**Kick-off: enclosed automated assembly workcell**

Our customers assemble a small device by hand and can't staff a third shift. We'll build four cells a year that take parts from trays, assemble, press, inspect and sort them inside a guard.

**The work**
- The device is 56 × 24 × 30 mm and weighs up to 0.35 kg. One every 10 s.
- One press fit of 80 N, a camera inspection, and rejects kept apart from good parts.
- Heavier variants will follow. Handling at the loading and unloading ends must carry 6 kg, gripped over 20 to 60 mm. Handling in between carries 1 kg.
- People fill the trays by hand, so trays lie 0.7 to 1.1 m above the floor.
- Some parts arrive on a stand behind the cell, 0.8 m high. The plant supplies the stand and will place it where we ask. These parts must enter without anyone opening the guard.

**The site**
- Floor space is 6.5 × 4.3 m for everything that stands there. Ceiling services hang at 2.7 m.
- Everything comes in through a door 2.0 m wide.
- Total mass is at most 3,000 kg.
- Supply is 400 V three-phase, 10 kW, and air at 6 bar.
- The aisle behind is an escape route, so no fence may stand in it. Safety distances follow ISO 13855.

**Upkeep**
The plants repair their own machines. Every driven joint of the handling equipment must be exchangeable on site, from no more than five kinds of joint drive in stock.

**Cost**
Aim for a build cost of €150,000 per cell. Tooling made only for this product must pay back within the first year's four cells. Processes and suppliers are open.

# The design

**Getting 5.8 m of machine through a 2 m door**

The work needs a loading end, a process in the middle and an unloading end. I lay this out as a body 5,800 × 3,050 mm with a 1,900 mm roof. A one-piece base can't pass the door, so I split it into four welded steel frames, 1,330, 1,470, 1,670 and 1,330 mm long. They roll in endwise on casters, stand on sixteen levelling feet and bolt together.

The decks carry the track, the stations and three of the four arms. They are 19 mm 6061 plate, about 13 m², so 13.05 × 0.01905 × 2,700 = 671 kg. Steel of that thickness adds 1,280 kg and takes an estimated 2,600 kg cell to nearly 3,900 kg. Steel of equal mass is only 6.6 mm thick, too little thread for the M8 and M10 screws that hold the machinery. Aluminium it is. The deck top lies at 799 mm, which puts the trays at hand height.

**Moving parts from one end to the other**

A dial table is the obvious conveyor. To span the same 2.52 m between the two ends it also needs 2.52 m of depth, out of a deck 2.9 m deep, and the trays lose their place. An oval ring track spans the same length and is 960 mm wide at the rail centres.

Ten pallets run on bought hardened vee rails, drawn by a toothed belt. The belt wheels have 104 teeth of 20 mm pitch, so a quarter turn moves 26 × 20 = 520 mm, exactly one pallet pitch. A four-stop cam indexer therefore does the positioning, with no servo. I estimate the moving inertia at 5 kg m². A 90° index in 1 s peaks near 8.7 rad/s², which needs about 44 N m; the indexer is rated at 130 N m.

Belt and links alone don't hold a pallet well enough for a nest with 0.6 mm of play. At four stations a 10 mm taper pin rises into the pallet's bush. Its tip is 4 mm smaller in diameter, so it catches a pallet that stands up to 2 mm off.

**Which arm goes where**

Buying finished robots is the easy route, but their joints usually go back to the maker. The upkeep rule wants joints the plant can exchange, so I build the arms round one kind of cartridge: brake servo motor, turned flange and sealed strain-wave reducer with its own output bearing. Three motor sizes and four reducers serve sixteen joints per cell.

At the ends I compare a jointed arm with a SCARA. Stretched level, the jointed arm's shoulder holds 18 kg at 0.22 m, 10 kg at 0.66 m, 5 kg at 1.04 m and the 1 kg load at 1.18 m: about 166 N m by estimate. Another 5 kg of load makes 224 N m, and the drive is rated at 178 N m. A SCARA's shoulder carries no weight in torque, so two SCARAs (550 + 450 mm) take the 6 kg work. Their lift moves about 9 kg, or 88 N, and is rated at 150 N.

In between, the 1 kg jointed arms (510 + 450 mm) win because they fold in a vertical plane. One stands by the track and serves two of the four front trays; the farthest pocket of the tray at x = 2,450 asks for 955 of its 960 mm. The other stands on a column behind the cell and reaches through an open bay 450 mm wide, where a SCARA's elbow would swing toward the posts. It sets parts on a small shuttle, which carries them 450 mm in to the loading SCARA. The shuttle's outer end asks for 930 mm of the arm's 960. The 166 N m is also why the jointed shoulder has a 120:1 reducer: at 80:1 the same motor gives only 153 N m.

The column is 203 mm tube with a 5 mm wall. The shoulder's peak of 459 N m tilts its head by 459,000 × 767 / (210,000 × 15.3 × 10⁶) = 0.00011 rad, or 0.11 mm at 1 m. A 102 mm tube gives nearly 1 mm, over half of the suction cup's 1.7 mm squeeze.

**Making arms at eight of each a year**

The bases, and all links but the SCARA forearms and the wrists, are A356 sand castings with side walls of 6 to 7 mm, drafted, with seats milled afterwards. Die-casting dies would never pay back over four cells; wooden patterns may. Left and right cheeks share one pattern, and so do all fork tines. The SCARA's upper arm is an open casting, and a bent forearm twists it with about 70 N m, so a 3 mm screwed lid closes it to a box. Forearm covers are printed in PA12, because moulds for eight sets a year cost too much. They keep 1.2 mm seams, since each may stray by 0.6 mm.

The SCARA's quill is a bought hollow ball screw spline. Its roll drive gears down about 10:1 in two belt stages. At the 9 N m peak the second belt pulls 9 / 0.0344 = 262 N and the first about 96 N, so the second is 15 mm wide and the first 9 mm.

**Trays and fingers**

Trays are vacuum-formed ABS with 60 pockets; 28 trays a year suit a cheap mould, and so do the 384 or more that unstaffed shifts need, 48 at each end of four cells and others at the front. Parts lie 20 mm apart end to end. Finger and pad together are 12.5 mm thick, so with the jaws opened to 63 mm they pass between neighbours with 3.5 to 4 mm on each side. The jaws close from 70 to 18 mm. At 120 N a jaw and a friction of 0.6 they hold 144 N, against 59 N for 6 kg.

**Keeping people out without a fence**

The guard is sawn aluminium profile, 50 mm in the walls and 40 mm in the doors, with 8 mm panes, nearly all polycarbonate, and seven locked doors. It arrives as bars, needs no welding and screws together, mostly through the profile cores. Both ends stay open for tray changes behind 14 mm light curtains. ISO 13855 asks for 2,000 mm/s × stopping time. Stretched and loaded, a SCARA has roughly 19 kg m²; its 395 N m peak stops it from 180°/s in about 0.15 s. I allow 0.17 s for the arm to stand, which asks for 340 mm. The drives' safe zones keep the arms 450 mm away, and the other 110 mm cover 0.055 s of response in curtain and controller.

Behind the cell two floor scanners watch to 3 m from the column. The air unit, stop buttons and main switch all sit outside the rear arm's reach.

**Cables, assembly, service**

Servo drives and controls sit in two closed cabinets behind the front skins. Each arm has a keyed socket for its trunk cable; a thin tool lead runs beside it to each SCARA, and a vacuum hose to each jointed arm. SCARA leads run through an arched conduit, jointed-arm leads inside the castings as far as the wrist, with a slack loop at each joint. A stop dumps the air but leaves the vacuum ejectors fed, so the suction cups keep their parts.

The frames are joined first, then come cabinets, decks, track, arms, stations and trays. The walls and roof are built aside and set up, the skins close the base, and the column and its arm go on last. Cartridges are made up on the bench. The SCARA's nose cover comes off to grease the quill, and the reject bin draws out at the rear.

**Check against the brief**

- Floor space: met, 5.85 × 3.87 m including curtains, switch handle and the overhanging vision computer.
- Height: met. The stack light ends at 2.40 m, and the rear arm straight up stays below 2.55 m.
- Door: met, the widest frame is 1.67 m.
- Mass: about 2,600 kg by estimate; to be weighed.
- Supply: arm motors 7.1 kW, track 0.37, computer 0.3 and 24 V supply 0.48 make 8.25 kW before losses. That leaves 1.75 kW for the losses of motors and drives, so 10 kW isn't shown until they are worked out; then to be measured. The air equipment is chosen for 6 bar.
- 10 s per device: the planned moves add up to 7.1 s, which leaves 2.9 s for the far SCARA's visit to the press and, meanwhile, for the near one to carry the shuttle's part to a nest. Any fetch from the magazine comes on top. All these visits must be timed before release, then tested.
- 6 kg: met for lifting, with 144 N of grip against 59 N, if the load is gripped at its centre of mass. Braking at full torque, a stretched SCARA pulls 6 kg sideways with about 140 N; with the weight that exceeds the grip. Heavy variants need lower speed and a gentler ramp, to be tested. The two must fall together to keep the 0.17 s, and because a lost part could fly out of an open end, fingers for 6 kg must enclose it, not only pinch it.
- 1 kg: not shown yet. The jointed shoulder's 166 of 178 N m rests on estimated masses; they must be worked out from the drawn parts, and the links lightened if the margin goes.
- Grip of 20 to 60 mm: met, 18 to 70 mm.
- Press: met, the cylinder is rated at 100 N. Inspection has two cameras, and rejects fall into their own bin.
- Tray height: met, 0.80 to 0.95 m.
- Rear feed: met, with the stand beside the column and within 0.9 m of its axis.
- No fence: met. The curtains' ISO 13855 distance is calculated; the scanners' must still be, and stopping times must be measured on site.
- Joint drives: met on the sixteen cartridge joints, with four kinds. Missed over all the handling equipment: the gripper and three kinds of air slide make eight, before the SCARAs' belt-driven quills. Driving the slides by the small cartridge, fitting 120:1 reducers to all large joints and stocking the quill with its drives as one unit would leave five: three cartridges, gripper and quill. That costs three more servo axes and a third of the speed at the large joints now geared 80:1. Does the buyer's limit reach that far?
- Cost: not costed, so neither the €150,000 nor the payback of patterns and tray mould over four cells is known; both need quotes before release. Sand castings, printed covers, formed trays, sawn profile and shared drives serve it.

Three weak spots remain. People in the aisle will stop the whole cell often, since all drives share one stop circuit. That eats into the 10 s, so only a scanner field along the rear wall may stop everything; the wider one must stop just the rear arm. The loading SCARA then still waits for the shuttle's next part, so the output with people passing must be timed. The jointed shoulder has only about 7% in hand when stretched, so it mustn't dwell there. And some trays only wait: the second loading tray's farthest pocket is 1.39 m from the SCARA's axis, against 1.14 m of reach, so bringing it into use interrupts the cell. At 10 s a part, one tray lasts ten minutes. An unstaffed eight-hour shift needs 48, so a tray changer must be worked out for each end; 0.65 m of floor length is left for both, less than two 525 mm trays, so at least one changer must reach into the cell. The front trays and the magazine need refilling too. If every device takes one from both, the 120 parts in reach in the front trays last twenty minutes. Of the magazine's 120 places only about 75 lie within the far SCARA's 1.14 m, enough for under thirteen minutes; the farthest is 1.32 m away, so the magazine must move closer or change shape.

The model below has none of this yet. Next:

1. Calculate and set the scanner fields; this holds up release.
2. Make and test the 6 kg fingers; so does this.
3. Lay out the tray changers and the refilling of front trays and magazine, also before release.
4. Get the buyer's answer on drive kinds, also before release: a yes changes slides, large joints and quills, and the 10 s must then be timed anew.
5. Time all the arms' visits, work out the jointed arms' masses and the losses of motors and drives, and get quotes for cell and tooling, also before release.

design.py (build123d, millimetres) builds the pieces and their assembly, and ends with product, the parts list, where each made piece names the folder of its shop programs. Its other words: bodies: what moves as one, the first standing still; joins: how the copies of a body hold; joints: a tree, each at 0 in the pose drawn; stops: copies that meet at the end of a range; couples: gears, screws, belts and cables; cables: drawn only; order: each copy with the way it comes from, and how far; show: about six seconds of the product at work; stands: false if it is held, hung or bolted down; yearly: how many are made in a year; spec: the ratings, loads, sizes and flows of such a product; drives: what moves each axis; tools: tool points with their payload. Part 1 of 6:

FILE: design.py
"""Enclosed tray-fed assembly cell: two SCARA arms and two jointed arms round an indexing ring track.

The origin is the near front corner on the floor; x runs along the doors, y to the rear.
"""

import math
from collections import defaultdict, namedtuple
from contextlib import contextmanager
from functools import cache, wraps

from build123d import *


# ---------------------------------------------------------------- sizes

# Stock
SHEET, EIGHTH, STRAP, BEND_R = 1.52, 3.04, 4.76, 2
QUARTER, THREE_EIGHTHS, HALF, PLATE = 6.35, 9.53, 12.7, 19.05
POST, FLAT, TUBE, LEG, TUBE_WALL, TUBE_R = 76.2, 38.1, 63.5, 50.8, 3, 4
PAD = 15.875
PITCH = {3: 0.5, 4: 0.7, 5: 0.8, 6: 1, 8: 1.25, 10: 1.5, 12: 1.75, 16: 2, 22: 1, 25: 1.5, 32: 1.5}
CLEAR = {3: 3.4, 4: 4.5, 5: 5.5, 6: 6.6, 8: 9, 10: 11, 12: 13.5}
COUNTERBORE = {3: 6.5, 4: 8, 5: 10, 6: 11, 8: 15, 10: 18}
DRAFT, LEAD_IN = 1.5, 0.5
FIT, SPIGOT_FIT = 0.04, 0.1  # play at pilots and spigots
BEARING_FIT, JOURNAL_FIT = 0.02, 0.005  # bearing seats are N7, pressed journals k5
RIVET_NUT = {5: (7, 11), 6: (9, 14)}  # hole and length
DOWELS = {4: ("Small dowel", 12), 6: ("Dowel", 16), 8: ("Large dowel", 24)}
TIGHT, SLIP = -0.02, 0.03  # reamed holes for m6 dowels

# Base
LENGTH, WIDTH, HEIGHT = 5800, 3050, 1900
SKIRT, SILL = 110, 780
DECK = SILL + PLATE
END_BAY, SEAM = 1330, 2800
SHORT_BAY, LONG_BAY = SEAM - END_BAY, LENGTH - END_BAY - SEAM
DECK_FRONT, DECK_SPLIT, DECK_REAR = 55, 1540, 2960
JOISTS, BOARD_RAILS = (900, 2400), 450
BEARERS = (1150, 2540)  # rails under the table legs
TABLE_LEGS = (200, 1150)
TIE_BOLTS, TOP_TIE_SPAN, SOCKET_WAY = (700, 2350), 1400, 24
EARTH_Y, DECK_EARTHS = 950, ((1196, 1330), (2600, 1100), (2600, 1700), (3000, 1100), (3000, 1700), (4560, 1300))
NEAR_TABLE, FAR_TABLE, FAR_RISE = (125, 1220, 1050, 2640), (4485, 5755, 1055, 2780), 50
PANEL_H, PANEL_INSET, PANEL_FLANGE, PANEL_GAP = SILL - SKIRT - 2 * FLAT, 4, 32, 2
SIDE_PANEL, END_PANEL = END_BAY - 2 * POST, (WIDTH - 3 * POST) / 2
CASTER_D, FOOT_D = 75, 90
BUTTON_Z, SWITCH_X, REAR_BUTTON_X, AIR_UNIT_AT = 660, 280, 4350, (4150, 520)  # all outside the rear arm's reach
SCANNER_X, SCANNER_Z = {"Short": 1500, "Long": 3650}, 230  # one to each side of the column

# Guard
Section = namedtuple("Section", "size floor pocket shoulder void")
WALL_SECTION, DOOR_SECTION = Section(50, 11, 10, 14.3, 9.5), Section(40, 8, 9, 10.4, 6.5)
BAR, STILE = WALL_SECTION.size, DOOR_SECTION.size
SLOT, LIP, CORE, CORE_THREAD, HEAD_WAY = 8.2, 4.5, 6.8, 24, 14
PANE, PANE_GRIP, DOOR_GRIP = 8, 13.2, 11.2  # a pane has 0.8 all round to grow
SILL_TOP, TRANSOM, EAVE = SILL + BAR, 1550, HEIGHT - BAR
FRIEZE = TRANSOM + BAR
BAY_POST, DOOR_PITCH, DOOR_GAP = 960, 1080, 4
DOOR_POSTS = tuple(BAY_POST + k * DOOR_PITCH for k in range(1, 5))
REAR_POSTS = (460, 460 + DOOR_PITCH, *DOOR_POSTS)
SHELF_X, SHELF_Y = 4965, 675
FRONT_STUBS = (DOOR_POSTS[0], 2875, DOOR_POSTS[1], DOOR_POSTS[2], SHELF_X)
REAR_STUBS = (BAY_POST, DOOR_POSTS[0], DOOR_POSTS[2], 4825)
ROOF_BEAMS = (1435, 2855, 4180)
ROOF_BAY, STRAP_HOLES = (WIDTH - 3 * BAR) / 2, (-45, 0, 45)
DOOR_W, DOOR_H = DOOR_PITCH - BAR - 2 * DOOR_GAP, TRANSOM - SILL_TOP - 2 * DOOR_GAP
HINGE_SPAN, HINGE_OUT, HANDLE_SPAN, CATCH_RISE = 480, 7, 150, 60
CATCH_SCREWS = (-34, 34)  # astride the tongue, in the guard lock and in its actuator
SWING_TO_WALL, SWING_TO_HANDLE = 180.7, 144
BRACE_RUN, BRACE_ANGLE, STRUT_RUN = 670, 30, 270
DESK, DESK_DEPTH, BAY_RAIL, NICHE_DEPTH = 1185, 240, 1400, 85
MONITOR, MONITOR_AT, VESA = (800, 300, 40), (470, 1660), 100
TOUCH_PANEL, TOUCH_AT = (350, 160), (4600, 1720)
COMPUTER, COMPUTER_AT = (440, 620, 185), (5250, -115)
BEACON_AT, BEACON_D, BEACON_POLE, BEACON_TIER = (140, 140), 85, 225, 95
CURTAIN, CURTAIN_SCREWS = 1050, 400  # the field fills an open end from sill to eave

# Trays
TRAY, TRAY_H, POCKET, POCKETS, POCKET_PITCH = 525, 50, (56, 24, 14), (6, 10), (76, 45)
WORK_H, WORK_GRIP, CUP_SQUEEZE = 30, 12, 1.7  # the workpiece fills a pocket; the fingers take it by its ends
NEAR_TRAYS = ((720, 1490), (720, 2220))
FRONT_TRAYS = tuple((x, 570) for x in (1715, 2450, 3285, 4010))  # the places that no arm covers hold trays in waiting
FAR_TRAY, MAGAZINE_AT, MAGAZINE = (4955, 1505), (4980, 2105), (450, 400, 100)

# Servo motors and strain-wave reducers to their catalogue sizes
Motor = namedtuple("Motor", "name frame length pilot circle screw shaft reach")
Gear = namedtuple("Gear", "name motor ratio d circle count screw flange body height out out_circle out_count out_screw dowel adapter bore bolt rated peak")
LARGE = Gear("Large", Motor("Large", 80, 135, 70, 90, 5, 19, 35), 80, 138, 125, 12, 5, 20, 113, 57, 80, 60, 6, 8, 6, 10, 110, 40, 153, 395)
SHOULDER = LARGE._replace(name="Shoulder", ratio=120, rated=178, peak=459)  # it lifts a jointed arm
MEDIUM = Gear("Medium", Motor("Medium", 60, 120, 50, 70, 4, 14, 30), 80, 107, 96, 12, 4, 16, 86, 46, 60, 44, 6, 6, 6, 8, 84, 35, 80, 178)
SMALL = Gear("Small", Motor("Small", 40, 95, 30, 46, 3, 8, 25), 100, 73, 65, 6, 4, 12, 56, 34, 31.5, 25, 4, 4, 4, 6, 55, 25, 10, 36)  # its output is a flange ISO 9409-1-25-4-M4
REGISTER, SPIGOT = 2, 4

# SCARA: foot on the deck, heading, shoulder, elbow and tool angles
SCARAS = {"near": ((1450, 1375), 180, 14, -20, 6), "far": ((4270, 1270), 285, -3, -20, -82)}
UPPER_ARM, FOREARM = 550, 450
RISER, BASE_H, BASE_R, BASE_TAIL, BASE_FOOT, CAST_WALL = 38.1, 230, 100, 205, 12, 7
RISERS = {"near": 1, "far": 2}  # the far arm carries a part 17 above those in its raised tray
BUFFER, BUFFER_COLLAR, BUFFER_X = (20, 24), (18, 4), -131  # the upper arm meets it at 134 degrees either way
BASE_BOLTS = tuple((x, y) for x in (-170, 85) for y in (-117, 117))
HATCH, HATCH_Z, HATCH_SCREWS = (90, 110), 115, (112, 132)
CONDUIT_BASE, CONDUIT_ARM = -165, 125
ARM_R, ARM_H, ARM_SEAT = (88, 68), 78, 62
ARM_RIBS = (195, 405)
UPPER_ARM_Z, FOREARM_Z = BASE_H + LARGE.adapter + LARGE.height - ARM_SEAT, ARM_H + MEDIUM.adapter + MEDIUM.height
FOREARM_R, COVER_WALL, COVER_LEAN = (95, 60), 3, 2.5
COVER_LOW, COVER_HIGH, NOSE_HIGH, COVER_SEAMS = 195, 370, 310, (215, 462)
COVER_GAP = 1.2  # each of the sintered covers at a seam may stray by 0.6
CREASE, CREASE_W, CREASE_DEPTH = ((395, 145), (450, 70), (560, 70)), 3, 1  # it runs round the nose and rises along both flanks
BOARD, BOARD_X, BOARD_HOLES, BOARD_FLOOR = (70, 50, 1.6), 130, (60, 40), 6
BOARD_PLUGS = {"tool loom": (-12, -19), "tool": (12, -19), "brake loom": (16, 2), "elbow brake": (-16, 19), "roll brake": (0, 19), "lift brake": (16, 19)}
ROLL_MOTOR_X, IDLER_X, LIFT_MOTOR_X, BELT_PLAY = 239.7, 340, 349.7, 2  # each slides along the forearm to tension its belt
NARROW_BELT, WIDE_BELT, PULLEY_HUB = 9, 15, 11
IDLER_FOOT, IDLER_SEAT, IDLER_D, PULLEY_Z, BRIDGE_TOP, SHELF_Z = -6, 17, 30, 22, 83, 100
UPPER_PULLEY_Z = PULLEY_Z + PULLEY_HUB + WIDE_BELT
IDLER_TOP = UPPER_PULLEY_Z + PULLEY_HUB + NARROW_BELT
LEAD_POST_AT, LEAD_POST_H, CLIP_EYE = (385, -25), 150, (9, 4)
PILLARS = tuple((x, s * y) for x, y in ((305, 42), (400, 38)) for s in (-1, 1))
TEETH = {"roll motor": 20, "large idler": 60, "small idler": 22, "spline": 72, "lift motor": 24, "screw": 40}  # 3 mm pitch
GEARED_PULLEYS = ("large idler", "small idler", "spline")  # they carry the roll's geared-up torque, each on two M4 set screws
QUILL_D, QUILL_LEAD, QUILL_END, LIFT = 20, 20, -115, (-190, 10)
NUT_RING, NUT_FLANGE, NUT_CIRCLE, NUT_SLEEVE, NUT_TAIL, COLLAR = 52, 72, 62, 30, 22, 15
CLAMP_H, GRIPPER, FINGER_REACH, FINGER_DROP = 30, (70, 84, 66), 140, 85
JAW_Y, JAW_T, JAW_STROKE, FINGER_PAD = 28, 10, 26, (12, 14, 3)  # the pads close from 70 to 18, for the workpiece and the magazine's round parts

# Jointed arm: foot, heading, shoulder, elbow and wrist angles
COLUMN_AT, COLUMN_H, COLUMN_D, COLUMN_WALL = (2570, 3510), 805, 203.2, 5
JOINTED = {"yellow": ((2010, 1210, DECK), 0, 27, -60, 0), "grey": ((*COLUMN_AT, COLUMN_H), -90, 74, -133, 110)}
SHOULDER_H, LOWER_ARM, JOINTED_FOREARM, TINE_ROOT = 490, 510, 450, 215
WAIST_R, WAIST_FOOT, WAIST_BOLTS = 120, 160, 284
WAIST_TAIL, WAIST_HATCH_X, SOCKET_Z = 84, -WAIST_R - 2, 95
LAND_STOCK, LAND_SPAN = 2.5, (35, 205)  # next to the foot the hatch's land stays as cast
STOP_BUFFER, STOP_CIRCLE, STOP_ANGLE = (16, 30), 184, 163  # the turret's lug meets a buffer at 152 degrees either way
STOP_LUG, STOP_LUG_TIP, STOP_LUG_NECK, STOP_LUG_TAPER, STOP_COLLAR = 20, 4, 24, 10, (20, 6)  # above the buffers the lug widens to its root
TURRET_R, CHEEK_R, CHEEK_IN, CHEEK_BOLTS = 200, 112, 84, (55, 128)
CHEEK_DOWELS, TINE_DOWELS = 30, 50
CHEEK_FOOT = SHOULDER_H - UPPER_ARM_Z - ARM_H
HUB_R, HUB_HALF, TINE_R, TINE_H, TINE_BOLTS = (88, 72), 80, (64, 88), 60, 46
BOOM_R, BOOM_HALF = (78, 55), 76
CAP_H, CAP_CIRCLE, CAP_VENT, CAP_VENT_Y = 12, 130, (56, 10), 42
WRIST_D, WRIST_L, WRIST_FLAT, WRIST_MOUNT, STEM = 88, 118, 38, 42, 90

# Ring track
TRACK_X, TRACK_Y, WHEEL_TEETH, BELT_PITCH = 2340, 1990, 104, 20
INDEX = WHEEL_TEETH * BELT_PITCH / 4
TRACK_SPAN = 3 * INDEX
WHEEL_R = round(WHEEL_TEETH * BELT_PITCH / (2 * math.pi) - 2.2, 1)
WHEEL_Z, DISC_D, HUB_D, HUB_CIRCLE, HUB_SPIGOT, BELT_BACK = 100, 690, 130, 104, 70, 4.8
BELT_RING, BELT_RING_CIRCLE = 580, 610
RAIL_R, RAIL_W, RAIL_Z, ROLLER_D, ROLLER_SPAN = 480, 36, 70, 30, 90
ROLLER_Y = (RAIL_W + ROLLER_D) / 2 + 0.05
HUB_BORE = 52 - BEARING_FIT  # for bearings 6205
PALLET_Z, NEST, NEST_DEPTH, NEST_PLAY, NEST_LEAD = 90, (96, 48, 25), 12, 0.6, 2
RAIL_LAND, RAIL_BLEND, SPLICE, SPLICE_DOWEL, SPLICE_SCREW = 1, 250, 100, 16, 38
TOOTH_GAP, TOOTH_DEPTH, TOOTH_TIP = 13.6, 8.6, 2.5  # HTD 20M
BELT_W, BELT_LUG, LINK_SPAN, LINK_T = 18, (12, 16), 65, 0.61
STATIONS, LOCK_Y, LOCK_D, LOCK_STROKE, LOCK_BODY = (2, 4, 8, 10), -80, 10, 15, (36, 58)  # the pallets that a pin locks
NEST_FLOOR = PALLET_Z + HALF + NEST[2] - NEST_DEPTH
TURRET_TOP, INDEXER_BOLTS, IDLER_SHOULDER, RAIL_POST_D = 40, (210, 170), 38, 22.225
TAKE_UP, TAKE_UP_BOLTS, TAKE_UP_PLAY, AXLE_CIRCLE = (320, 110), (270, 64), 5, 76

# Stations
STAND_AT, STAND = (3005, 2250), (190, 520)
SLIDE, SLIDE_Z, TRAVERSE, DIP = (490, 80, 100), 460, 200, 50
CUP_NUT = 3  # it locks the handler's oval cup in line with the nest
CHUTE_W, CHUTE_X, CHUTE_SHAFT, CHUTE_H = 120, 3060, (66, 160), 145
BIN, BIN_Y = (300, 400, 420), 2715
BIN_SHELF_W, BIN_SHELF_LIP, BIN_STOP = 360, 30, 40
SHUTTLE_AT, SHUTTLE_STROKE, SHUTTLE, SHUTTLE_TOP = (1740, 2450), 450, (40, 28), 41  # it brings the rear arm's parts to the near SCARA
PORT_RUN, PORT_ASIDE, ISLAND_X = 50, 45, 160  # the tubes go down beside the frame's rails
PRESS_AT, PRESS_POST = (4640, 2150), 330
STAND_HOLE, PRESS_HOLE = (160, -40), (95, -100)  # for tubes and leads
HOOD_AT, HOOD = (3000, 2660), (600, 260, 200)
CAMERA_AT = (1480, 1060)
CABLE_HOLES, CABLE_HOLE = ((1470, 1755), (2925, 1395), (4060, 1395)), 80


# ---------------------------------------------------------------- features that many pieces share

X, Y, Z = Vector(1, 0, 0), Vector(0, 1, 0), Vector(0, 0, 1)
CUT, HANGING, STANDING = Mode.SUBTRACT, (Align.CENTER, Align.CENTER, Align.MAX), (Align.CENTER, Align.CENTER, Align.MIN)
STEEL, SKIN, ALLOY, EXTRUDED, CAST = "mild steel S235", "steel DC01", "aluminium 6061-T6", "aluminium 6063-T6", "aluminium A356"
FRAME_GREY, SKIN_GREY, ARM_GREY, PALE = "#a2a8a0 paint", "#b4bab0 paint", "#3c4044 paint", "#b8bcc2 paint"
ANODISED, TEAL, AIR, EARTH = "aluminium", "#10c0b4 plastic", "#3070d0 plastic", "#88b030 plastic"

Bore = namedtuple("Bore", "at out d depth kind")
PIECES, HOLES, MARKS, drawing = {}, defaultdict(list), defaultdict(dict), []


def listed(entry):
    """Enters the piece that a function draws in the parts list, under the function's name."""

    def enter(function):
        name = function.__name__[5:].replace("_", " ").capitalize()
        PIECES[name] = entry if "bought" in entry else {"folder": function.__name__[5:], **entry}

        @cache
        @wraps(function)
        def draw():
            drawing.append(name)
            shape = function()
            drawing.pop()
            return shape

        draw.piece = name
        return draw

    return enter


def made(material, finish, **more):
    return listed({"material": material, "finish": finish, **more})


def bought(name, finish, grams, material="steel", **more):
    return listed({"bought": name, "finish": finish, "grams": grams, "material": material, **more})


def standard(name):
    return listed({"bought": name})


def facing(point, out, across=None):
    return Plane(origin=point, z_dir=out, x_dir=across).location


def ring(circle, count, z, at=(0, 0), start=0):
    turns = [math.radians(start + 360 * k / count) for k in range(count)]
    return [(at[0] + circle / 2 * math.cos(a), at[1] + circle / 2 * math.sin(a), z) for a in turns]


def corners(dx, dy, z, at=(0, 0)):
    return [(at[0] + i * dx / 2, at[1] + j * dy / 2, z) for i in (-1, 1) for j in (-1, 1)]


def astride(x, z):
    return [(-x, 0, z), (x, 0, z)]


def level(spots, z):
    return [(p[0], p[1], z) for p in spots]


def block(x0, x1, y0, y1, z0, z1, mode=Mode.ADD):
    with Locations(((x0 + x1) / 2, (y0 + y1) / 2, (z0 + z1) / 2)):
        Box(abs(x1 - x0), abs(y1 - y0), abs(z1 - z0), mode=mode)


def slab(w, d, z0, z1, r=0, at=((0, 0),), mode=Mode.ADD):
    with BuildSketch(Plane.XY.offset(z0)) as plan:
        with Locations(*[p[:2] for p in at]):
            RectangleRounded(w, d, r) if r else Rectangle(w, d)
    extrude(plan.sketch, z1 - z0, dir=Z, mode=mode)


def disc(d, z0, z1, at=(0, 0), mode=Mode.ADD):
    with Locations((at[0], at[1], z0)):
        Cylinder(d / 2, z1 - z0, align=STANDING, mode=mode)


def rods(points, along, d, length, mode=Mode.ADD):
    with Locations(*[facing(p, along) for p in points]):
        Cylinder(d / 2, length, align=STANDING, mode=mode)


def outline(points, plane=Plane.XY):
    """A closed outline through corners (u, v), or (u, v, radius) where they are round."""
    with BuildSketch(plane) as sketch:
        with BuildLine():
            Polyline(*[p[:2] for p in points], close=True)
        make_face()
        for u, v, radius in (p for p in points if len(p) == 3):
            fillet(sketch.vertices().sort_by_distance((u, v, 0))[0], radius)
    return sketch.sketch


def prism(points, plane, start, end, mode=Mode.ADD):
    extrude(outline(points, plane.offset(start)), end - start, dir=plane.z_dir, mode=mode)


def turned(points, mode=Mode.ADD):
    """A body of revolution about z through corners (diameter, z)."""
    revolve(outline([(d / 2, z) for d, z in points], Plane.XZ), Axis.Z, mode=mode)


def link(radii, length, inset=0, z=0):
    """The outline round two circles, one at the origin and one further along x."""
    r1, r2 = (r - inset for r in radii)
    s = (r1 - r2) / length
    c = math.sqrt(1 - s * s)
    with BuildSketch(Plane.XY.offset(z)) as sketch:
        with BuildLine():
            ThreePointArc((r1 * s, r1 * c), (-r1, 0), (r1 * s, -r1 * c))
            Line((r1 * s, -r1 * c), (length + r2 * s, -r2 * c))
            ThreePointArc((length + r2 * s, -r2 * c), (length + r2, 0), (length + r2 * s, r2 * c))
            Line((length + r2 * s, r2 * c), (r1 * s, r1 * c))
        make_face()
    return sketch.sketch


def flanks(radii, length, inset, stations):
    """Spots on both sides of a link, inside its outline."""
    s = (radii[0] - radii[1]) / length
    return [(x, side * round((radii[0] - inset - x * s) / math.sqrt(1 - s * s), 1)) for x in stations for side in (-1, 1)]


def drill(points, out, d, depth, kind="drill"):
    """Holes from the face that looks toward out: drill, flat (a flat bottom), ream or tap."""
    HOLES[drawing[-1]] += [Bore(Vector(p), out, d, depth, kind) for p in points]
    rods([Vector(p) + out * 0.05 for p in points], -out, d, depth + 0.05, CUT)


def thread(point, along, d, length, male):
    ends = {"from": tuple(Vector(point)), "to": tuple(Vector(point) + along * length)}
    PIECES[drawing[-1]].setdefault("threads", []).append({"male": male, "d": d, "pitch": PITCH[d], **ends})


def tap(points, out, d, depth):
    drill(points, out, d, depth, "tap")
    if "bought" in PIECES[drawing[-1]]:
        for point in points:
            thread(point, -out, d, depth, False)


def stud(point, along, d, length):
    rods([point], along, d, length)
    thread(point, along, d, length, True)


def counterbore(points, out, screw, depth, sink):
    drill(points, out, CLEAR[screw], depth)
    drill(points, out, COUNTERBORE[screw], sink, "flat")


def ream(points, out, d, depth):
    drill(points, out, round(d, 2), depth, "ream")


def slots(points, screw, play, depth):
    """Screw slots along x, from their points upward; the piece slides by play each way."""
    with BuildSketch(Plane.XY.offset(points[0][2])) as plan:
        with Locations(*[p[:2] for p in points]):
            SlotCenterToCenter(2 * play, CLEAR[screw])
    extrude(plan.sketch, depth, dir=Z, mode=CUT)


def seat(d, z, depth, out=Z, at=(0, 0)):
    """A bored seat with its lead-in."""
    with Locations(facing((*at, z), out)):
        Cylinder(d / 2, depth, align=HANGING, mode=CUT)
        Cone(d / 2, d / 2 + LEAD_IN, LEAD_IN, align=HANGING, mode=CUT)
    HOLES[drawing[-1]].append(Bore(Vector(*at, z), out, d, depth, "seat"))


def fixing_holes():
    """The holes for what the layout below screws to this piece."""
    for (out, d, depth, kind), points in MARKS[drawing[-1]].items():
        drill(sorted(points), Vector(out).normalized(), d, depth, kind)


def folded(path, x0, x1):
    """Sheet along x, folded to the corners (y, z) of its middle plane."""
    points, sides = [Vector(*p) for p in path], ([], [])
    ways = [(b - a).normalized() for a, b in zip(points, points[1:])]
    for point, before, after in zip(points, [ways[0], *ways], [*ways, ways[-1]]):
        mitre, turn = Z.cross(before + after) / (1 + before.dot(after)), before.cross(after).Z
        for side, sign in zip(sides, (1, -1)):
            corner = point + mitre * sign * SHEET / 2
            side.append((corner.X, corner.Y, BEND_R + SHEET * (sign * turn < 0))[: 3 if abs(turn) > 1e-6 else 2])
    prism(sides[0] + sides[1][::-1], Plane.YZ, x0, x1)


def drafted(plan, height, edge, draft=DRAFT):
    """A body that rises from a plan with draft, round at its upper edge."""
    with BuildPart(mode=Mode.PRIVATE) as body:
        extrude(plan, height, dir=Z, taper=draft)
        fillet(body.faces().sort_by(Axis.Z)[-1].edges(), edge)
    return body.part


def pad(d, face, root, at=((0, 0),), mode=Mode.ADD, draft=3):
    """Cast bosses, d across at their face and wider toward their root."""
    height = abs(face - root)
    with Locations(*[facing((*p[:2], face), Z if root > face else -Z, X) for p in at]):
        Cone(d / 2, d / 2 + height * math.tan(math.radians(draft)), height, align=STANDING, mode=mode)


def blend_roots(body, z, radius=2):
    """Rounds the roots of what stands on the level face at z."""
    floors = [face for face in body.faces().filter_by(Plane.XY) if abs(face.center().Z - z) < 0.01]
    if roots := [edge for face in floors for wire in face.inner_wires() for edge in wire.edges()]:
        fillet(roots, radius)


# ---------------------------------------------------------------- standard parts


@cache
def make_screw(d, length):
    head, key = {3: (5.5, 2.5), 4: (7, 3), 5: (8.5, 4), 6: (10, 5), 8: (13, 6), 10: (16, 8), 12: (18, 10)}[d]
    with BuildPart() as screw:
        turned([(0, -length), (d, -length), (d, 0), (head, 0), (head, d), (0, d)])
        with BuildSketch(Plane.XY.offset(d)):
            RegularPolygon(key / 2, 6, major_radius=False)
        extrude(amount=-0.55 * d, mode=CUT)
    return screw.part


@cache
def make_button_screw(d, length):
    head, key = {4: (7.6, 2.5), 5: (9.5, 3), 6: (10.5, 4), 8: (14, 5)}[d]
    with BuildPart() as screw:
        turned([(0, -length), (d, -length), (d, 0), (head, 0), (head, 0.15 * d), (0.5 * head, 0.55 * d), (0, 0.55 * d)])
        with BuildSketch(Plane.XY.offset(0.55 * d)):
            RegularPolygon(key / 2, 6, major_radius=False)
        extrude(amount=-0.33 * d, mode=CUT)
    return screw.part


@standard("ISO4026 M3x5")
def make_set_screw():
    with BuildPart() as screw:
        turned([(0, -5), (2.3, -5), (3, -4.6), (3, 0), (0, 0)])
    return screw.part


@standard("ISO4026 M4x5")
def make_large_set_screw():
    with BuildPart() as screw:
        turned([(0, -5), (3.1, -5), (4, -4.5), (4, 0), (0, 0)])
    return screw.part


@standard("TAPPING 4.2x16")
def make_tapping_screw():
    with BuildPart() as screw:
        turned([(0, -16), (0.8, -16), (4.2, -12.6), (4.2, 0), (8, 0), (8, 2), (5.2, 3.5), (0, 3.5)])
    return screw.part


def nut(d, flats, height):
    with BuildPart() as body:
        with BuildSketch():
            RegularPolygon(flats / 2, 6, major_radius=False)
            Circle(d / 2, mode=CUT)
        extrude(amount=height)
    return body.part


@standard("ISO4032 M5")
def make_small_nut():
    return nut(5, 8, 4.7)


@standard("ISO4032 M6")
def make_lock_nut():
    return nut(6, 10, 5.2)


@standard("ISO4035 M6")
def make_cup_nut():
    return nut(6, 10, CUP_NUT)


@standard("ISO7040 M8")
def make_roller_nut():
    return nut(8, 13, 9.2)


@standard("ISO4032 M10")
def make_tie_nut():
    return nut(10, 16, 8.4)


@standard("ISO4032 M12")
def make_anchor_nut():
    return nut(12, 18, 10.8)


@standard("ISO4035 M16")
def make_foot_nut():
    return nut(16, 24, 8)


def sleeve(bore, d, length):
    with BuildPart() as body:
        turned([(bore, 0), (d, 0), (d, length), (bore, length)])
    return body.part


@standard("ISO7089 M8")
def make_washer():
    return sleeve(8.4, 16, 1.6)


def rivet_nut(d):
    hole, length = RIVET_NUT[d]
    with BuildPart() as body:
        disc(hole, -length, 0)  # without the bulge that setting raises behind the wall
        tap([(0, 0, 0)], Z, d, length)
    return body.part


@bought("knurled flush rivet nut M5", "zinc steel", 2)
def make_small_rivet_nut():
    return rivet_nut(5)


@bought("knurled flush rivet nut M6", "zinc steel", 3)
def make_large_rivet_nut():
    return rivet_nut(6)


@standard("BEARING 608")
def make_idler_inner_ring():
    return sleeve(8, 12.5, 7)


@standard("BEARING 608")
def make_idler_outer_ring():
    return sleeve(12.6, 22, 7)


@standard("BEARING 6805")
def make_trunnion_inner_ring():
    return sleeve(25, 28.8, 7)


@standard("BEARING 6805")
def make_trunnion_outer_ring():
    return sleeve(28.9, 37, 7)


@standard("BEARING 6205")
def make_wheel_inner_ring():
    return sleeve(25, 33.6, 15)


@standard("BEARING 6205")
def make_wheel_outer_ring():
    return sleeve(33.7, 52, 15)


def dowel(d):
    length, edge = DOWELS[d][1], d / 10
    with BuildPart() as pin:
        turned([(0, 0), (d - 2 * edge, 0), (d, edge), (d, length - edge), (d - 2 * edge, length), (0, length)])
    return pin.part


@standard("ISO2338 8x24")
def make_tray_pin():
    return dowel(8)


@standard("ISO2338 8x24")
def make_large_dowel():
    return dowel(8)


@standard("ISO2338 6x16")
def make_dowel():
    return dowel(6)


@standard("ISO2338 4x12")
def make_small_dowel():
    return dowel(4)


# ---------------------------------------------------------------- placing copies, in their order of assembly

PLACES, BODIES = defaultdict(list), defaultdict(list, frame=[])
JOINS, JOINTS, STOPS, COUPLES, DRIVES, TOOLS, CABLES, ORDER = ([] for _ in range(8))
HERE, benches, step_of = Location(), [ORDER], {}


def spot(frame, point=(0, 0, 0)):
    return (frame * Pos(point)).position


def aim(frame, way=Z):
    return spot(frame, way) - frame.position


def place(copy):
    piece, _, number = copy.rpartition("-")
    return PLACES[piece][int(number) - 1]


def numbers(vector):
    return [round(v, 5) + 0 for v in vector]


def copy_of(piece, at, body="frame"):
    PLACES[piece].append(at)
    BODIES[body].append(f"{piece}-{len(PLACES[piece])}")
    return BODIES[body][-1]


def put(names, way=Z, travel=100):
    benches[-1].append({"put": list(names), "from": numbers(way), "travel": travel} if benches[-1] else {"put": list(names)})
    step_of.update({name: (benches[-1], benches[-1][-1]) for name in names})
    return names


def fit(piece, at, way=Z, travel=100, body="frame"):
    return put([copy_of(piece, at, body)], way, travel)[0]


def unit(parts, at, way=Z, travel=100):
    """The parts of one bought unit, each on its body."""
    return put([copy_of(piece, at, body) for piece, body in parts.items()], way, travel)


@contextmanager
def aside(name, way=Z, travel=100):
    """What is built on the bench and then goes in as one."""
    benches.append([])
    yield
    steps = benches.pop()
    benches[-1].append({"group": name, "steps": steps})
    put(["@" + name], way, travel)


def join(kind, copy, *others):
    JOINS.extend([copy, other, kind] for other in others)


def mark(copy, frame, points, out, d, depth, kind="drill", below=0):
    """Carries holes over from the layout to the piece of that copy."""
    local = place(copy).inverse() * frame
    spots = MARKS[copy.rpartition("-")[0]].setdefault((tuple(numbers(aim(local, out))), d, depth, kind), set())
    spots.update(tuple(round(v, 3) + 0 for v in spot(local, Vector(p) - out * below)) for p in points)


def rivet_nuts(d, host, frame, points, out, below):
    """Threads in a tube's wall, which lies below the points."""
    mark(host, frame, points, out, RIVET_NUT[d][0], TUBE_WALL, below=below)
    nuts = [copy_of(f"{'Small' if d == 5 else 'Large'} rivet nut", frame * facing(Vector(p) - out * below, out)) for p in points]
    join("crimp", host, *put(nuts, aim(frame, out), 30))


def screws(d, length, frame, points, out=Z, body="frame", button=False, room=25):
    """Those in the arms, the track and the stations are set with medium threadlocker."""
    piece = f"{'Button screw' if button else 'Screw'} M{d}x{length}"
    PIECES[piece] = {"bought": f"{'ISO7380' if button else 'ISO4762'} M{d}x{length}"}
    return put([copy_of(piece, frame * facing(p, out), body) for p in points], aim(frame, out), length + room)


def dowels(d, host, frame, points, out=Z, body="frame"):
    """Each is pressed half way into its host."""
    piece, length = DOWELS[d]
    pins = [copy_of(piece, frame * facing(Vector(p) - out * length / 2, out), body) for p in points]
    join("press", host, *put(pins, aim(frame, out), length))


def joint(name, kind, on, frame, axis=Z, limits=None, **more):
    """A joint that moves the body of the same name."""
    JOINTS.append({"name": name, "type": kind, "on": on, "moves": name, "at": numbers(frame.position), "axis": numbers(aim(frame, axis)), **more})
    if limits:
        JOINTS[-1]["range"] = list(limits)


def drive(name, by, rated, peak, speed, **more):
    DRIVES.append({"joint": name, "by": list(by), "rated": rated, "peak": peak, "speed": speed, **more})


def cable(d, *runs, finish="black rubber"):
    """A cable along runs (body, frame, corners ...), bent round each corner."""
    knots = [(body, spot(frame, p)) for body, frame, *points in runs for p in points]
    legs = [b[1] - a[1] for a, b in zip(knots, knots[1:])]
    through = [(*knots[0], legs[0])]
    for (body, point), before, after in zip(knots[1:], legs, legs[1:]):
        reach = min(5 * d * math.tan(math.radians(before.get_angle(after)) / 2) + 2, *(leg.length * (0.95 if leg in (legs[0], legs[-1]) else 0.49) for leg in (before, after)))
        through += [(body, point - before.normalized() * reach, before), (body, point + after.normalized() * reach, after)]
    through.append((*knots[-1], legs[-1]))
    CABLES.append({"d": d, "finish": finish, "through": [[body, numbers(p), numbers(way.normalized())] for body, p, way in through]})


# ---------------------------------------------------------------- base: four welded modules, skins and decks


def tube(w, h, length):
    with BuildPart() as body:
        slab(w, h, 0, length, TUBE_R)
        slab(w - 2 * TUBE_WALL, h - 2 * TUBE_WALL, 0, length, TUBE_R - TUBE_WALL, mode=CUT)
        drill([(0, -h / 2, length / 2 + 60)], -Y, 4.2, TUBE_WALL)  # vent for welding
        fixing_holes()
    return body.part


@made(STEEL, FRAME_GREY)
def make_end_bottom_rail():
    return tube(POST, FLAT, WIDTH)


@made(STEEL, FRAME_GREY)
def make_end_tie_rail():
    return tube(POST, FLAT, WIDTH)


@made(STEEL, FRAME_GREY)
def make_end_top_rail():
    return tube(POST, FLAT, WIDTH)


@made(STEEL, FRAME_GREY)
def make_side_bottom_rail():
    return tube(POST, FLAT, SIDE_PANEL)


@made(STEEL, FRAME_GREY)
def make_side_top_rail():
    return tube(POST, FLAT, END_BAY - POST)


@made(STEEL, FRAME_GREY)
def make_base_post():
    return tube(POST, POST, PANEL_H)


@made(STEEL, FRAME_GREY)
def make_table_bearer():
    return tube(POST, FLAT, SIDE_PANEL)


@made(STEEL, FRAME_GREY)
def make_near_table_leg():
    return tube(LEG, LEG, SILL - SKIRT - FLAT - LEG)


@made(STEEL, FRAME_GREY)
def make_far_table_leg():
    return tube(LEG, LEG, SILL - SKIRT - FLAT - LEG + FAR_RISE)


@made(STEEL, FRAME_GREY)
def make_table_rail():
    return tube(LEG, LEG, BEARERS[1] - BEARERS[0] + 2 * LEG)


@made(STEEL, FRAME_GREY)
def make_table_tie():
    return tube(LEG, LEG, TABLE_LEGS[1] - TABLE_LEGS[0] - LEG)


@made(STEEL, FRAME_GREY)
def make_near_cross_rail():
    return tube(TUBE, TUBE, DECK_REAR - SHEET)


@made(STEEL, FRAME_GREY)
def make_far_cross_rail():
    return tube(TUBE, TUBE, DECK_REAR - SHEET)


@made(STEEL, FRAME_GREY)
def make_top_cross_rail():
    return tube(TUBE, TUBE, DECK_REAR - SHEET)


@made(STEEL, FRAME_GREY)
def make_module_leg():
    return tube(TUBE, TUBE, SILL - SKIRT - 2 * TUBE)


@made(STEEL, FRAME_GREY)
def make_short_face_rail():
    return tube(TUBE, TUBE, SHORT_BAY - 2 * TUBE)


@made(STEEL, FRAME_GREY)
def make_long_face_rail():
    return tube(TUBE, TUBE, LONG_BAY - 2 * TUBE)


@made(STEEL, FRAME_GREY)
def make_short_joist():
    return tube(TUBE, TUBE, SHORT_BAY - 2 * TUBE)


@made(STEEL, FRAME_GREY)
def make_long_joist():
    return tube(TUBE, TUBE, LONG_BAY - 2 * TUBE)


@made(STEEL, FRAME_GREY)
def make_short_board_rail():
    return tube(TUBE, TUBE, SHORT_BAY - 2 * TUBE)


@made(STEEL, FRAME_GREY)
def make_long_board_rail():
    return tube(TUBE, TUBE, LONG_BAY - 2 * TUBE)


def tapped_pad(screw):
    with BuildPart() as body:
        slab(LEG, LEG, -PAD, 0)
        tap([(0, 0, 0)], Z, screw, PAD)
    return body.part


@made(STEEL, FRAME_GREY)
def make_foot_pad():
    return tapped_pad(16)


@made(STEEL, FRAME_GREY)
def make_deck_pad():
    return tapped_pad(10)


@bought("ribbed plug for 76.2 x 38.1 tube", "#a2a8a0 plastic", 12, "LDPE")
def make_tube_plug():
    with BuildPart() as plug:
        slab(POST, FLAT, 0, 2, TUBE_R)
        slab(POST - 2 * TUBE_WALL, FLAT - 2 * TUBE_WALL, -12, 0, TUBE_R - TUBE_WALL)
    return plug.part


CASTER = "swivel caster 75 mm, 250 kg, M16 stem"
CASTER_AXLE = (22, 0, CASTER_D / 2 + 1 - SKIRT + PAD)  # the feet lift the wheels just off the floor


@bought(CASTER, "zinc steel", 520)
def make_caster_fork():  # it swivels and rolls only when the cell is moved, and has no joints here
    x, _, z = CASTER_AXLE
    with BuildPart() as fork:
        disc(66, -15, 0)
        for y in (-27, 23):
            prism([(-18, -15), (18, -15), (x + 14, z - 12, 8), (x - 14, z - 12, 8)], Plane.XZ, y, y + 4)
        rods([(x, -30, z)], Y, 12, 60)
        stud((0, 0, 0), Z, 16, 15)
    return fork.part


@bought(CASTER, "#e08a1e plastic", 330, "TPU")
def make_caster_wheel():
    x, _, z = CASTER_AXLE
    with BuildPart() as wheel:
        rods([(x, -22.8, z)], Y, CASTER_D, 45.6)
        fillet(wheel.edges().filter_by(GeomType.CIRCLE), 6)
        rods([(x, -30, z)], Y, 12.1, 60, CUT)
    return wheel.part


@bought("levelling foot 90 mm, M16 x 85", "#56585c paint", 480)
def make_levelling_foot():
    with BuildPart() as foot:
        turned([(0, 0), (FOOT_D, 0), (FOOT_D, 9), (40, 20), (0, 20)])
        with BuildSketch(Plane.XY.offset(20)):
            RegularPolygon(12, 6, major_radius=False)
        extrude(amount=14)
        stud((0, 0, 34), Z, 16, 85)
    return foot.part


PANEL_FOLD = [(PANEL_FLANGE, SHEET / 2), (SHEET / 2, SHEET / 2), (SHEET / 2, PANEL_H - SHEET / 2), (PANEL_FLANGE, PANEL_H - SHEET / 2)]


def panel_screws(width, z):
    return [(side * (width / 2 - 240), PANEL_FLANGE - 10, z) for side in (-1, 1)]


def inset_panel(width):
    with BuildPart() as panel:
        folded(PANEL_FOLD, PANEL_GAP - width / 2, width / 2 - PANEL_GAP)
        drill(panel_screws(width, SHEET) + panel_screws(width, PANEL_H), Z, 6, SHEET)
        fixing_holes()
    return panel.part


@made(SKIN, SKIN_GREY)
def make_side_panel():
    return inset_panel(SIDE_PANEL)


@made(SKIN, SKIN_GREY)
def make_end_panel():
    return inset_panel(END_PANEL)


@made(SKIN, SKIN_GREY)
def make_button_panel():  # the side panel at the near rear corner
    return inset_panel(SIDE_PANEL)


@made(SKIN, SKIN_GREY)
def make_switch_panel():  # the end panel at the far front corner, 4.4 m from the rear arm
    return inset_panel(END_PANEL)


def skin_screws(bay):
    return [(x, y, SHEET) for x in (250 - bay / 2, 0, bay / 2 - 250) for y in (TUBE / 2, SILL - SKIRT - TUBE / 2)]


def skin(bay, bin_x=None):
    with BuildPart() as sheet:
        slab(bay - PANEL_GAP, SILL - SKIRT - PANEL_GAP, 0, SHEET, 2, [(0, (SILL - SKIRT) / 2)])
        drill(skin_screws(bay), Z, 6, SHEET)
        if bin_x:  # the reject bin's way out
            slab(BIN[0] + 10, BIN[2] + 16, 0, SHEET, 4, [(bin_x, TUBE + BIN[2] / 2 + 4)], CUT)
        fixing_holes()
    return sheet.part


@made(SKIN, SKIN_GREY)
def make_short_front_skin():
    return skin(SHORT_BAY)


@made(SKIN, SKIN_GREY)
def make_long_front_skin():
    return skin(LONG_BAY)


@made(SKIN, SKIN_GREY)
def make_short_rear_skin():
    return skin(SHORT_BAY)


@made(SKIN, SKIN_GREY)
def make_long_rear_skin():
    return skin(LONG_BAY, SEAM + LONG_BAY / 2 - CHUTE_X)


DECKS = {
    "Near table": NEAR_TABLE,
    "Short front deck": (END_BAY, SEAM, DECK_FRONT, DECK_SPLIT),
    "Short rear deck": (END_BAY, SEAM, DECK_SPLIT, DECK_REAR),
    "Long front deck": (SEAM, LENGTH - END_BAY, DECK_FRONT, DECK_SPLIT),
    "Long rear deck": (SEAM, LENGTH - END_BAY, DECK_SPLIT, DECK_REAR),
    "Far table": FAR_TABLE,
}


def deck_plate(x0, x1, y0, y1):
    with BuildPart() as plate:
        slab(x1 - x0 - 1, y1 - y0 - 1, -PLATE, 0, 3, [((x1 - x0) / 2, (y1 - y0) / 2)])
        if x0 < SHAFT_AT[0] < x1 and y0 < SHAFT_AT[1] < y1:  # under the reject chute
            slab(CHUTE_W + 6, SHAFT_L + 4, -PLATE, 0, 8, [(SHAFT_AT[0] - x0, SHAFT_AT[1] - y0)], CUT)
        fixing_holes()
    return plate.part


@made(ALLOY, ANODISED)
def make_near_table():
    return deck_plate(*NEAR_TABLE)


@made(ALLOY, ANODISED)
def make_short_front_deck():
    return deck_plate(*DECKS["Short front deck"])


@made(ALLOY, ANODISED)
def make_short_rear_deck():
    return deck_plate(*DECKS["Short rear deck"])


@made(ALLOY, ANODISED)
def make_long_front_deck():
    return deck_plate(*DECKS["Long front deck"])


@made(ALLOY, ANODISED)
def make_long_rear_deck():
    return deck_plate(*DECKS["Long rear deck"])


@made(ALLOY, ANODISED)
def make_far_table():
    return deck_plate(*FAR_TABLE)


def deck_place(name):
    x0, _, y0, _ = DECKS[name]
    return Pos(x0, y0, DECK + FAR_RISE * (name == "Far table"))


def deck_holes(frame, points, d, kind="tap", depth=PLATE):
    """Holes in whichever deck lies under each point."""
    for p in (spot(frame, point) for point in points):
        name = next(n for n, (x0, x1, y0, y1) in DECKS.items() if x0 < p.X < x1 and y0 < p.Y < y1)
        local = p - deck_place(name).position
        MARKS[name].setdefault(((0, 0, 1), d, depth, kind), set()).add((round(local.X, 3), round(local.Y, 3), 0))


deck_pads, sill_tubes, earth_lugs, face_rails, board_rails = [], [], [], {}, {}


def weld(piece, frame, start, along, *to, way=Z):
    """A tube, with its vent underneath or inward."""
    copy = fit(piece, frame * facing(start, along, Y if along == Z else Z.cross(along)), aim(frame, way), 700)
    join("weld", copy, *to)
    return copy


def deck_pad(frame, point, *rails):
    join("weld", fit("Deck pad", frame * Pos(point)), *rails)
    deck_pads.append(spot(frame, point) + Z * PLATE)


LUG = 1


@bought("earth ring terminal M6 for 6 mm2, with toothed washer", "zinc steel", 3, "copper")
def make_earth_lug():
    with BuildPart() as lug:
        disc(12, 0, LUG)
        block(0, 21, -3, 3, 0, LUG)
        block(11, 21, -3, 3, 0, 5)
        drill([(0, 0, LUG)], Z, 6.4, LUG)
    return lug.part


def earth(at):
    earth_lugs.append(fit("Earth lug", at, aim(at), 30))


def earth_tube(host, at):
    rivet_nuts(6, host, at, [(0, 0, 0)], Z, 0)
    earth(at)
    screws(6, 16, at, [(0, 0, LUG)], button=True)


def running_gear(frame, casters, feet):
    for rail, x, y in casters + feet:
        join("weld", fit("Foot pad", frame * Pos(x, y, SKIRT), -Z), rail)
    for _, x, y in casters:
        unit({"Caster fork": "frame", "Caster wheel": "frame"}, Pos(spot(frame, (x, y, SKIRT - PAD))) * Rot(0, 0, 180), -Z)
    for rail, x, y in feet:
        mark(rail, frame, [(x, y, SKIRT)], -Z, 18, TUBE_WALL)
        with aside(f"foot {len(PLACES['Levelling foot']) + 1}", -Z):  # screwed to height once and locked, so without a joint
            fit("Levelling foot", frame * Pos(x, y, 0))
            fit("Foot nut", frame * Pos(x, y, SKIRT - PAD - 8))


def end_module(name, frame, across, rise, foot_y, caster_x):
    """x runs inward from the cell's end; across gives y for a distance from the front."""
    low, high, edge, inner = SKIRT + FLAT / 2, SILL - FLAT / 2, POST / 2, END_BAY - POST / 2
    sides, bearers = (edge, WIDTH - edge), sorted(map(across, BEARERS))
    with aside(f"{name} module", aim(frame, -X), 300):
        outer = weld("End bottom rail", frame, (edge, 0, low), Y)
        rails = [weld("Side bottom rail", frame, (POST, y, low), X, outer) for y in sides]
        under = [weld("Table bearer", frame, (POST, y, low), X, outer) for y in bearers]
        tie = weld("End tie rail", frame, (inner, 0, low), Y, *rails, *under)
        posts = [weld("Base post", frame, (edge, y, SKIRT + FLAT), Z, outer) for y in (*sides, WIDTH / 2)]
        back = [weld("Base post", frame, (inner, y, SKIRT + FLAT), Z, tie) for y in sides]
        top = weld("End top rail", frame, (edge, 0, high), Y, *posts)
        caps = [weld("Side top rail", frame, (POST, y, high), X, top, post) for y, post in zip(sides, back)]
        sill_tubes.extend((cap, spot(frame, (x, y, SILL))) for cap, y in zip(caps, (BAR / 2, WIDTH - BAR / 2)) for x in (1050, 1200))
        height, beams = SILL + rise - LEG / 2, []
        for x in TABLE_LEGS:
            legs = [weld(f"{name.capitalize()} table leg", frame, (x, y, SKIRT + FLAT), Z, rail) for y, rail in zip(bearers, under)]
            beams.append(weld("Table rail", frame, (x, bearers[0] - LEG, height), Y, *legs))
        for y, dy in zip(bearers, (LEG, -LEG)):
            cross = weld("Table tie", frame, (TABLE_LEGS[0] + LEG / 2, y, height), X, *beams)
            for x, dx, beam in zip(TABLE_LEGS, (LEG, -LEG), beams):
                deck_pad(frame, (x + dx, y + dy, SILL + rise), cross, beam)
        running_gear(frame, [(rail, x, y) for rail, y in zip(rails, sides) for x in caster_x], [(rail, x, y) for rail, x in ((outer, edge), (tie, inner)) for y in (foot_y, WIDTH - foot_y)])
        for rail, x, z in ((outer, edge, low), (tie, inner, low), (top, edge, high)):
            for y, out in ((0, -Y), (WIDTH, Y)):
                join("press", fit("Tube plug", frame * facing((x, y, z), out, X), aim(frame, out)), rail)
        panels = ("Side panel", "Button panel", "End panel", "End panel") if name == "near" else ("Side panel", "Side panel", "End panel", "Switch panel")
        bays = [(piece, SIDE_PANEL, (END_BAY / 2, y), turn, rail, cap) for piece, y, turn, rail, cap in zip(panels, (0, WIDTH), (0, 180), rails, caps)]
        bays += [(piece, END_PANEL, (0, WIDTH / 2 + side * (END_PANEL + POST) / 2), -90, outer, top) for piece, side in zip(panels[2:], (-1, 1))]
        for piece, width, middle, turn, below, above in bays:
            at = frame * Pos(*middle, SKIRT + FLAT) * Rot(0, 0, turn) * Pos(0, PANEL_INSET, 0)
            flanges = ((below, SHEET, Z), (above, PANEL_H - SHEET, -Z))
            for rail, z, out in flanges:
                rivet_nuts(5, rail, at, panel_screws(width, z), out, SHEET)
            sheet = fit(piece, at, aim(at, -Y))
            for _, z, out in flanges:
                screws(5, 12, at, panel_screws(width, z), out, button=True)
            corner = at * facing(((width / 2 - 100) * (1 if turn == 180 else -1), 0, BUTTON_Z - SKIRT - FLAT), -Y, X)
            if piece in ("Button panel", "Switch panel"):
                fit_in_panel("Stop button", "Panel nut", 22, sheet, corner)
            if piece == "Switch panel":
                fit_main_switch(sheet, corner * Pos(SWITCH_X, 0, 0))
                fit_in_panel("Inlet gland", "Gland nut", 25, sheet, corner * Pos(SWITCH_X, -300, 0))
        earth_tube(tie, frame * Pos(inner, across(EARTH_Y), SKIRT + FLAT))
    return tie

def middle_module(name, x0, bay):
    frame, low, high = Pos(x0, 0, 0), SKIRT + TUBE / 2, SILL - TUBE / 2
    ends, rows = (TUBE / 2, bay - TUBE / 2), (SHEET + TUBE / 2, DECK_SPLIT, DECK_REAR - TUBE / 2)
    kinds, step = [f"{name} {kind}" for kind in ("face rail", "joist", "face rail")], (TUBE + LEG) / 2
    with aside(f"{name.lower()} module", X, 300):
        bottom = [weld("Near cross rail", frame, (ends[0], SHEET, low), Y)]
        lower = [weld(kind, frame, (TUBE, y, low), X, *bottom) for kind, y in zip(kinds, rows)]
        bottom.append(weld("Far cross rail", frame, (ends[1], SHEET, low), Y, *lower))
        if x0 < CHUTE_X < x0 + bay:
            joist = weld(kinds[1], frame, (TUBE, SHAFT_AT[1], low), X, *bottom)
            join("weld", fit("Bin shelf", Pos(CHUTE_X, BIN_Y, SKIRT + TUBE)), lower[2], joist)  # stitched along its sides
        top = []
        for x, rail, y, along in zip(ends, bottom, (SHEET, DECK_REAR), (Y, -Y)):
            legs = [weld("Module leg", frame, (x, row, SKIRT + TUBE), Z, rail) for row in rows]
            top.append(weld("Top cross rail", frame, (x, y, high), along, *legs))
        upper = [weld(kind, frame, (TUBE, y, high), X, *top) for kind, y in zip(kinds, rows)]
        for y in JOISTS:
            weld(kinds[1], frame, (TUBE, y, high), X, *top)
        board_rails[name] = [weld(f"{name} board rail", frame, (TUBE, BOARD_RAILS, z), X, *cross) for z, cross in ((low, bottom), (high, top))]
        for x, cross in zip((ends[0] + step, ends[1] - step), top):
            for row, side in ((0, 1), (1, -1), (1, 1), (2, -1)):
                deck_pad(frame, (x, rows[row] + side * step, SILL), cross, upper[row])
        running_gear(frame, [(lower[row], x, rows[row]) for row in (0, 2) for x in (95, bay - 150)], [(rail, x, y + shift) for x, rail, shift in zip(ends, bottom, (0, 120)) for y in (400, 2450)])
    sill_tubes.append((upper[0], Vector(x0 + bay / 2 + 200, BAR / 2, SILL)))
    face_rails[name] = list(zip(lower, upper))
    return bottom, top


def tie_modules(x, left, right, widths, rows=TIE_BOLTS, z=SKIRT + FLAT / 2):
    """The bolts clamp the two walls that touch; a socket reaches them through the outer walls."""
    seam = [Vector(x, y, z) for y in rows]
    for rail, out, width in zip((left, right), (-X, X), widths):
        mark(rail, HERE, seam, -out, CLEAR[10], TUBE_WALL)
        mark(rail, HERE, seam, out, SOCKET_WAY, TUBE_WALL, below=-width)
    screws(10, 16, HERE, [p - X * TUBE_WALL for p in seam], -X, room=90)
    put([copy_of("Tie nut", facing(p + X * TUBE_WALL, X)) for p in seam], X, 90)


def build_base():
    short, short_top = middle_module("Short", END_BAY, SHORT_BAY)
    long, long_top = middle_module("Long", SEAM, LONG_BAY)
    tie_modules(SEAM, short[1], long[0], (TUBE, TUBE))
    tie_modules(SEAM, short_top[1], long_top[0], (TUBE, TUBE), [(SHEET + DECK_REAR + side * TOP_TIE_SPAN) / 2 for side in (-1, 1)], SILL - TUBE / 2)  # the track spans this seam
    near = end_module("near", HERE, lambda y: y, 0, 190, (170, 1150))
    tie_modules(END_BAY, near, short[0], (POST, TUBE))
    far = end_module("far", Pos(LENGTH, WIDTH, 0) * Rot(0, 0, 180), lambda y: WIDTH - y, FAR_RISE, POST / 2, (220, 1180))
    tie_modules(LENGTH - END_BAY, long[1], far, (TUBE, POST))


def lay_decks():
    for name in DECKS:
        fit(name, deck_place(name), Z, 300)
    deck_holes(HERE, deck_pads, CLEAR[10], "drill")
    deck_holes(HERE, deck_pads, COUNTERBORE[10], "flat", 11)
    deck_holes(HERE, level(CABLE_HOLES, DECK), CABLE_HOLE, "flat")
    screws(10, 20, HERE, [p - Z * 11 for p in deck_pads])
    for name, point in zip(DECKS, DECK_EARTHS):
        at = facing((*point, deck_place(name).position.Z - PLATE), -Z, X)
        deck_holes(at, [(0, 0, 0)], 6)
        earth(at)
        screws(6, 12, at, [(0, 0, LUG)], button=True)


def close_skins():
    for name, middle, bay in (("Short", END_BAY + SHORT_BAY / 2, SHORT_BAY), ("Long", SEAM + LONG_BAY / 2, LONG_BAY)):
        for side, y, out, row in (("front", SHEET, -Y, 0), ("rear", DECK_REAR, Y, 2)):
            at = facing((middle, y, SKIRT), out, Z.cross(out))
            for k, rail in enumerate(face_rails[name][row]):
                rivet_nuts(5, rail, at, skin_screws(bay)[k::2], Z, SHEET)
            with aside(f"{name.lower()} {side} skin", out, 150):
                sheet = fit(f"{name} {side} skin", at)
                if side == "rear":
                    scanner = on_rear_skin(SCANNER_X[name], SCANNER_Z)
                    fit_on_sheet("Area scanner", sheet, scanner, SCANNER_SCREWS, 5)
                    mark(sheet, scanner, [(0, 0, 0)], Z, 30, SHEET)
                if (name, side) == ("Long", "rear"):
                    fit_in_panel("Stop button", "Panel nut", 22, sheet, on_rear_skin(REAR_BUTTON_X, BUTTON_Z))
                    air = on_rear_skin(*AIR_UNIT_AT)
                    fit_on_sheet("Air service unit", sheet, air, AIR_UNIT_SCREWS, 5)
                    mark(sheet, air, AIR_WAYS, Z, 22, SHEET)
                    for way in AIR_WAYS:
                        fit_grommet(sheet, air * Pos(way))
            screws(5, 12, at, skin_screws(bay), button=True)
    join("rests", fit("Reject bin", Pos(CHUTE_X, BIN_Y, SKIRT + TUBE + SHEET), Y, BIN[1] + 50), "Bin shelf-1")


def on_rear_skin(x, z):
    return facing((x, DECK_REAR + SHEET, z), Y, -X)


def fit_on_sheet(piece, sheet, at, spans, screw):
    """A unit on a sheet's face, screwed from behind."""
    fit(piece, at, aim(at))
    mark(sheet, at, corners(*spans, 0), Z, CLEAR[screw], SHEET)
    screws(screw, 10, at, corners(*spans, -SHEET), -Z, button=True)


SCANNER_SCREWS, AIR_UNIT_SCREWS, FAN_SCREWS = (80, 60), (100, 30), (130, 130)
AIR_WAYS = [(130, 0, 0), (0, -70, 0), (50, 110, 0)]  # for the dumped air, the ejectors' air and the valve's lead


@bought("safety laser scanner, type 3, 5.5 m field, 24 V 7 W", "#e0c020 plastic", 1150, "aluminium")
def make_area_scanner():  # it watches the floor round the rear arm, the open bay and the slot under the rear sill
    with BuildPart() as scanner:
        slab(110, 90, 0, 150, 8)
        rods([(0, 45, 100)], Y, 90, 50)
        disc(16, -20, 0)  # keyed socket
        tap(corners(*SCANNER_SCREWS, 0), -Z, 5, 10)
    return scanner.part


@bought("lockable shut-off valve, filter regulator, pressure switch and 24 V dump valve, 12 mm inlet", "#c8ccd0 paint", 1400, "aluminium")
def make_air_service_unit():
    with BuildPart() as manifold:
        slab(150, 50, 0, 60, 4)
        rods([(-45, -25, 34)], -Y, 40, 85)  # bowl
        rods([(-45, 25, 34)], Y, 34, 45)  # knob
        disc(40, 60, 75, (-45, 0))  # gauge
        block(35, 65, 25, 70, 15, 50)  # coil
        tap(corners(*AIR_UNIT_SCREWS, 0), -Z, 5, 10)
    return manifold.part


def filter_grille():
    slab(150, 150, 0, 14, 6)
    slab(110, 6, 10, 14, 0, [(0, 13 * k) for k in range(-4, 5)], CUT)
    tap(corners(*FAN_SCREWS, 0), -Z, 4, 10)


@bought("filter fan 120 mm, 24 V 6 W", "#c8ccc8 plastic", 520, "ABS")
def make_filter_fan():
    with BuildPart() as fan:
        filter_grille()
        disc(118, -50, 0)
    return fan.part


@bought("outlet grille 120 mm with filter mat", "#c8ccc8 plastic", 160, "ABS")
def make_outlet_grille():
    with BuildPart() as grille:
        filter_grille()
        disc(118, 0, 11, mode=CUT)
    return grille.part


SWITCH_SCREWS = (48, 48)


@bought("load switch for panel mounting, four poles, 400 V 32 A, in a closed IP65 housing", "#50545a plastic", 190, "PA6 V0")
def make_main_switch():
    with BuildPart() as switch:
        slab(62, 70, -60, 0, 3)
        tap(corners(*SWITCH_SCREWS, 0), Z, 4, 12)
    return switch.part


@bought("padlockable rotary handle 64 x 64 for a load switch", "#c8281e plastic", 60, "PA6")
def make_switch_handle():  # it turns the switch by a shaft, which is left off
    with BuildPart() as handle:
        slab(64, 64, 0, 5, 5)
        disc(46, 5, 16)
        slab(12, 46, 16, 34, 4)
        drill(corners(*SWITCH_SCREWS, 5), Z, CLEAR[4], 5)
    return handle.part


def fit_main_switch(sheet, at):
    """With an earth stud for the panel that carries it."""
    fit("Main switch", at * Pos(0, 0, -SHEET), aim(at, -Z))
    fit("Switch handle", at, aim(at))
    screws(4, 16, at, corners(*SWITCH_SCREWS, 5))
    mark(sheet, at, corners(*SWITCH_SCREWS, 0), Z, CLEAR[4], SHEET)
    mark(sheet, at, [(0, 0, 0)], Z, 12, SHEET)
    earth_stud(sheet, at * Pos(120, 0, 0))


def earth_stud(sheet, at):
    post = at * facing((0, 0, -SHEET), -Z, X)
    mark(sheet, at, [(0, 0, 0)], Z, CLEAR[6], SHEET)
    screws(6, 12, post, [(0, 0, -SHEET)], -Z, button=True)
    earth(post)
    fit("Lock nut", post * Pos(0, 0, LUG), aim(post), 30)


# ---------------------------------------------------------------- guard: slotted profiles, panes, doors, operator bays


def slotted(section):
    half = section.size / 2
    flank = [(SLOT / 2, half + 1), (SLOT / 2, half - LIP), (section.pocket, half - LIP), (section.pocket, section.shoulder), (section.pocket - section.shoulder + section.floor, section.floor)]
    with BuildSketch() as sketch:
        RectangleRounded(section.size, section.size, 2)
        Circle(CORE / 2, mode=CUT)
        with PolarLocations(0, 4):
            Polygon(*[(-u, v) for u, v in flank], *flank[::-1], align=None, mode=CUT)
        with GridLocations(section.size - section.void - 4.5, section.size - section.void - 4.5, 2, 2):
            Rectangle(section.void, section.void, mode=CUT)
    return sketch.sketch
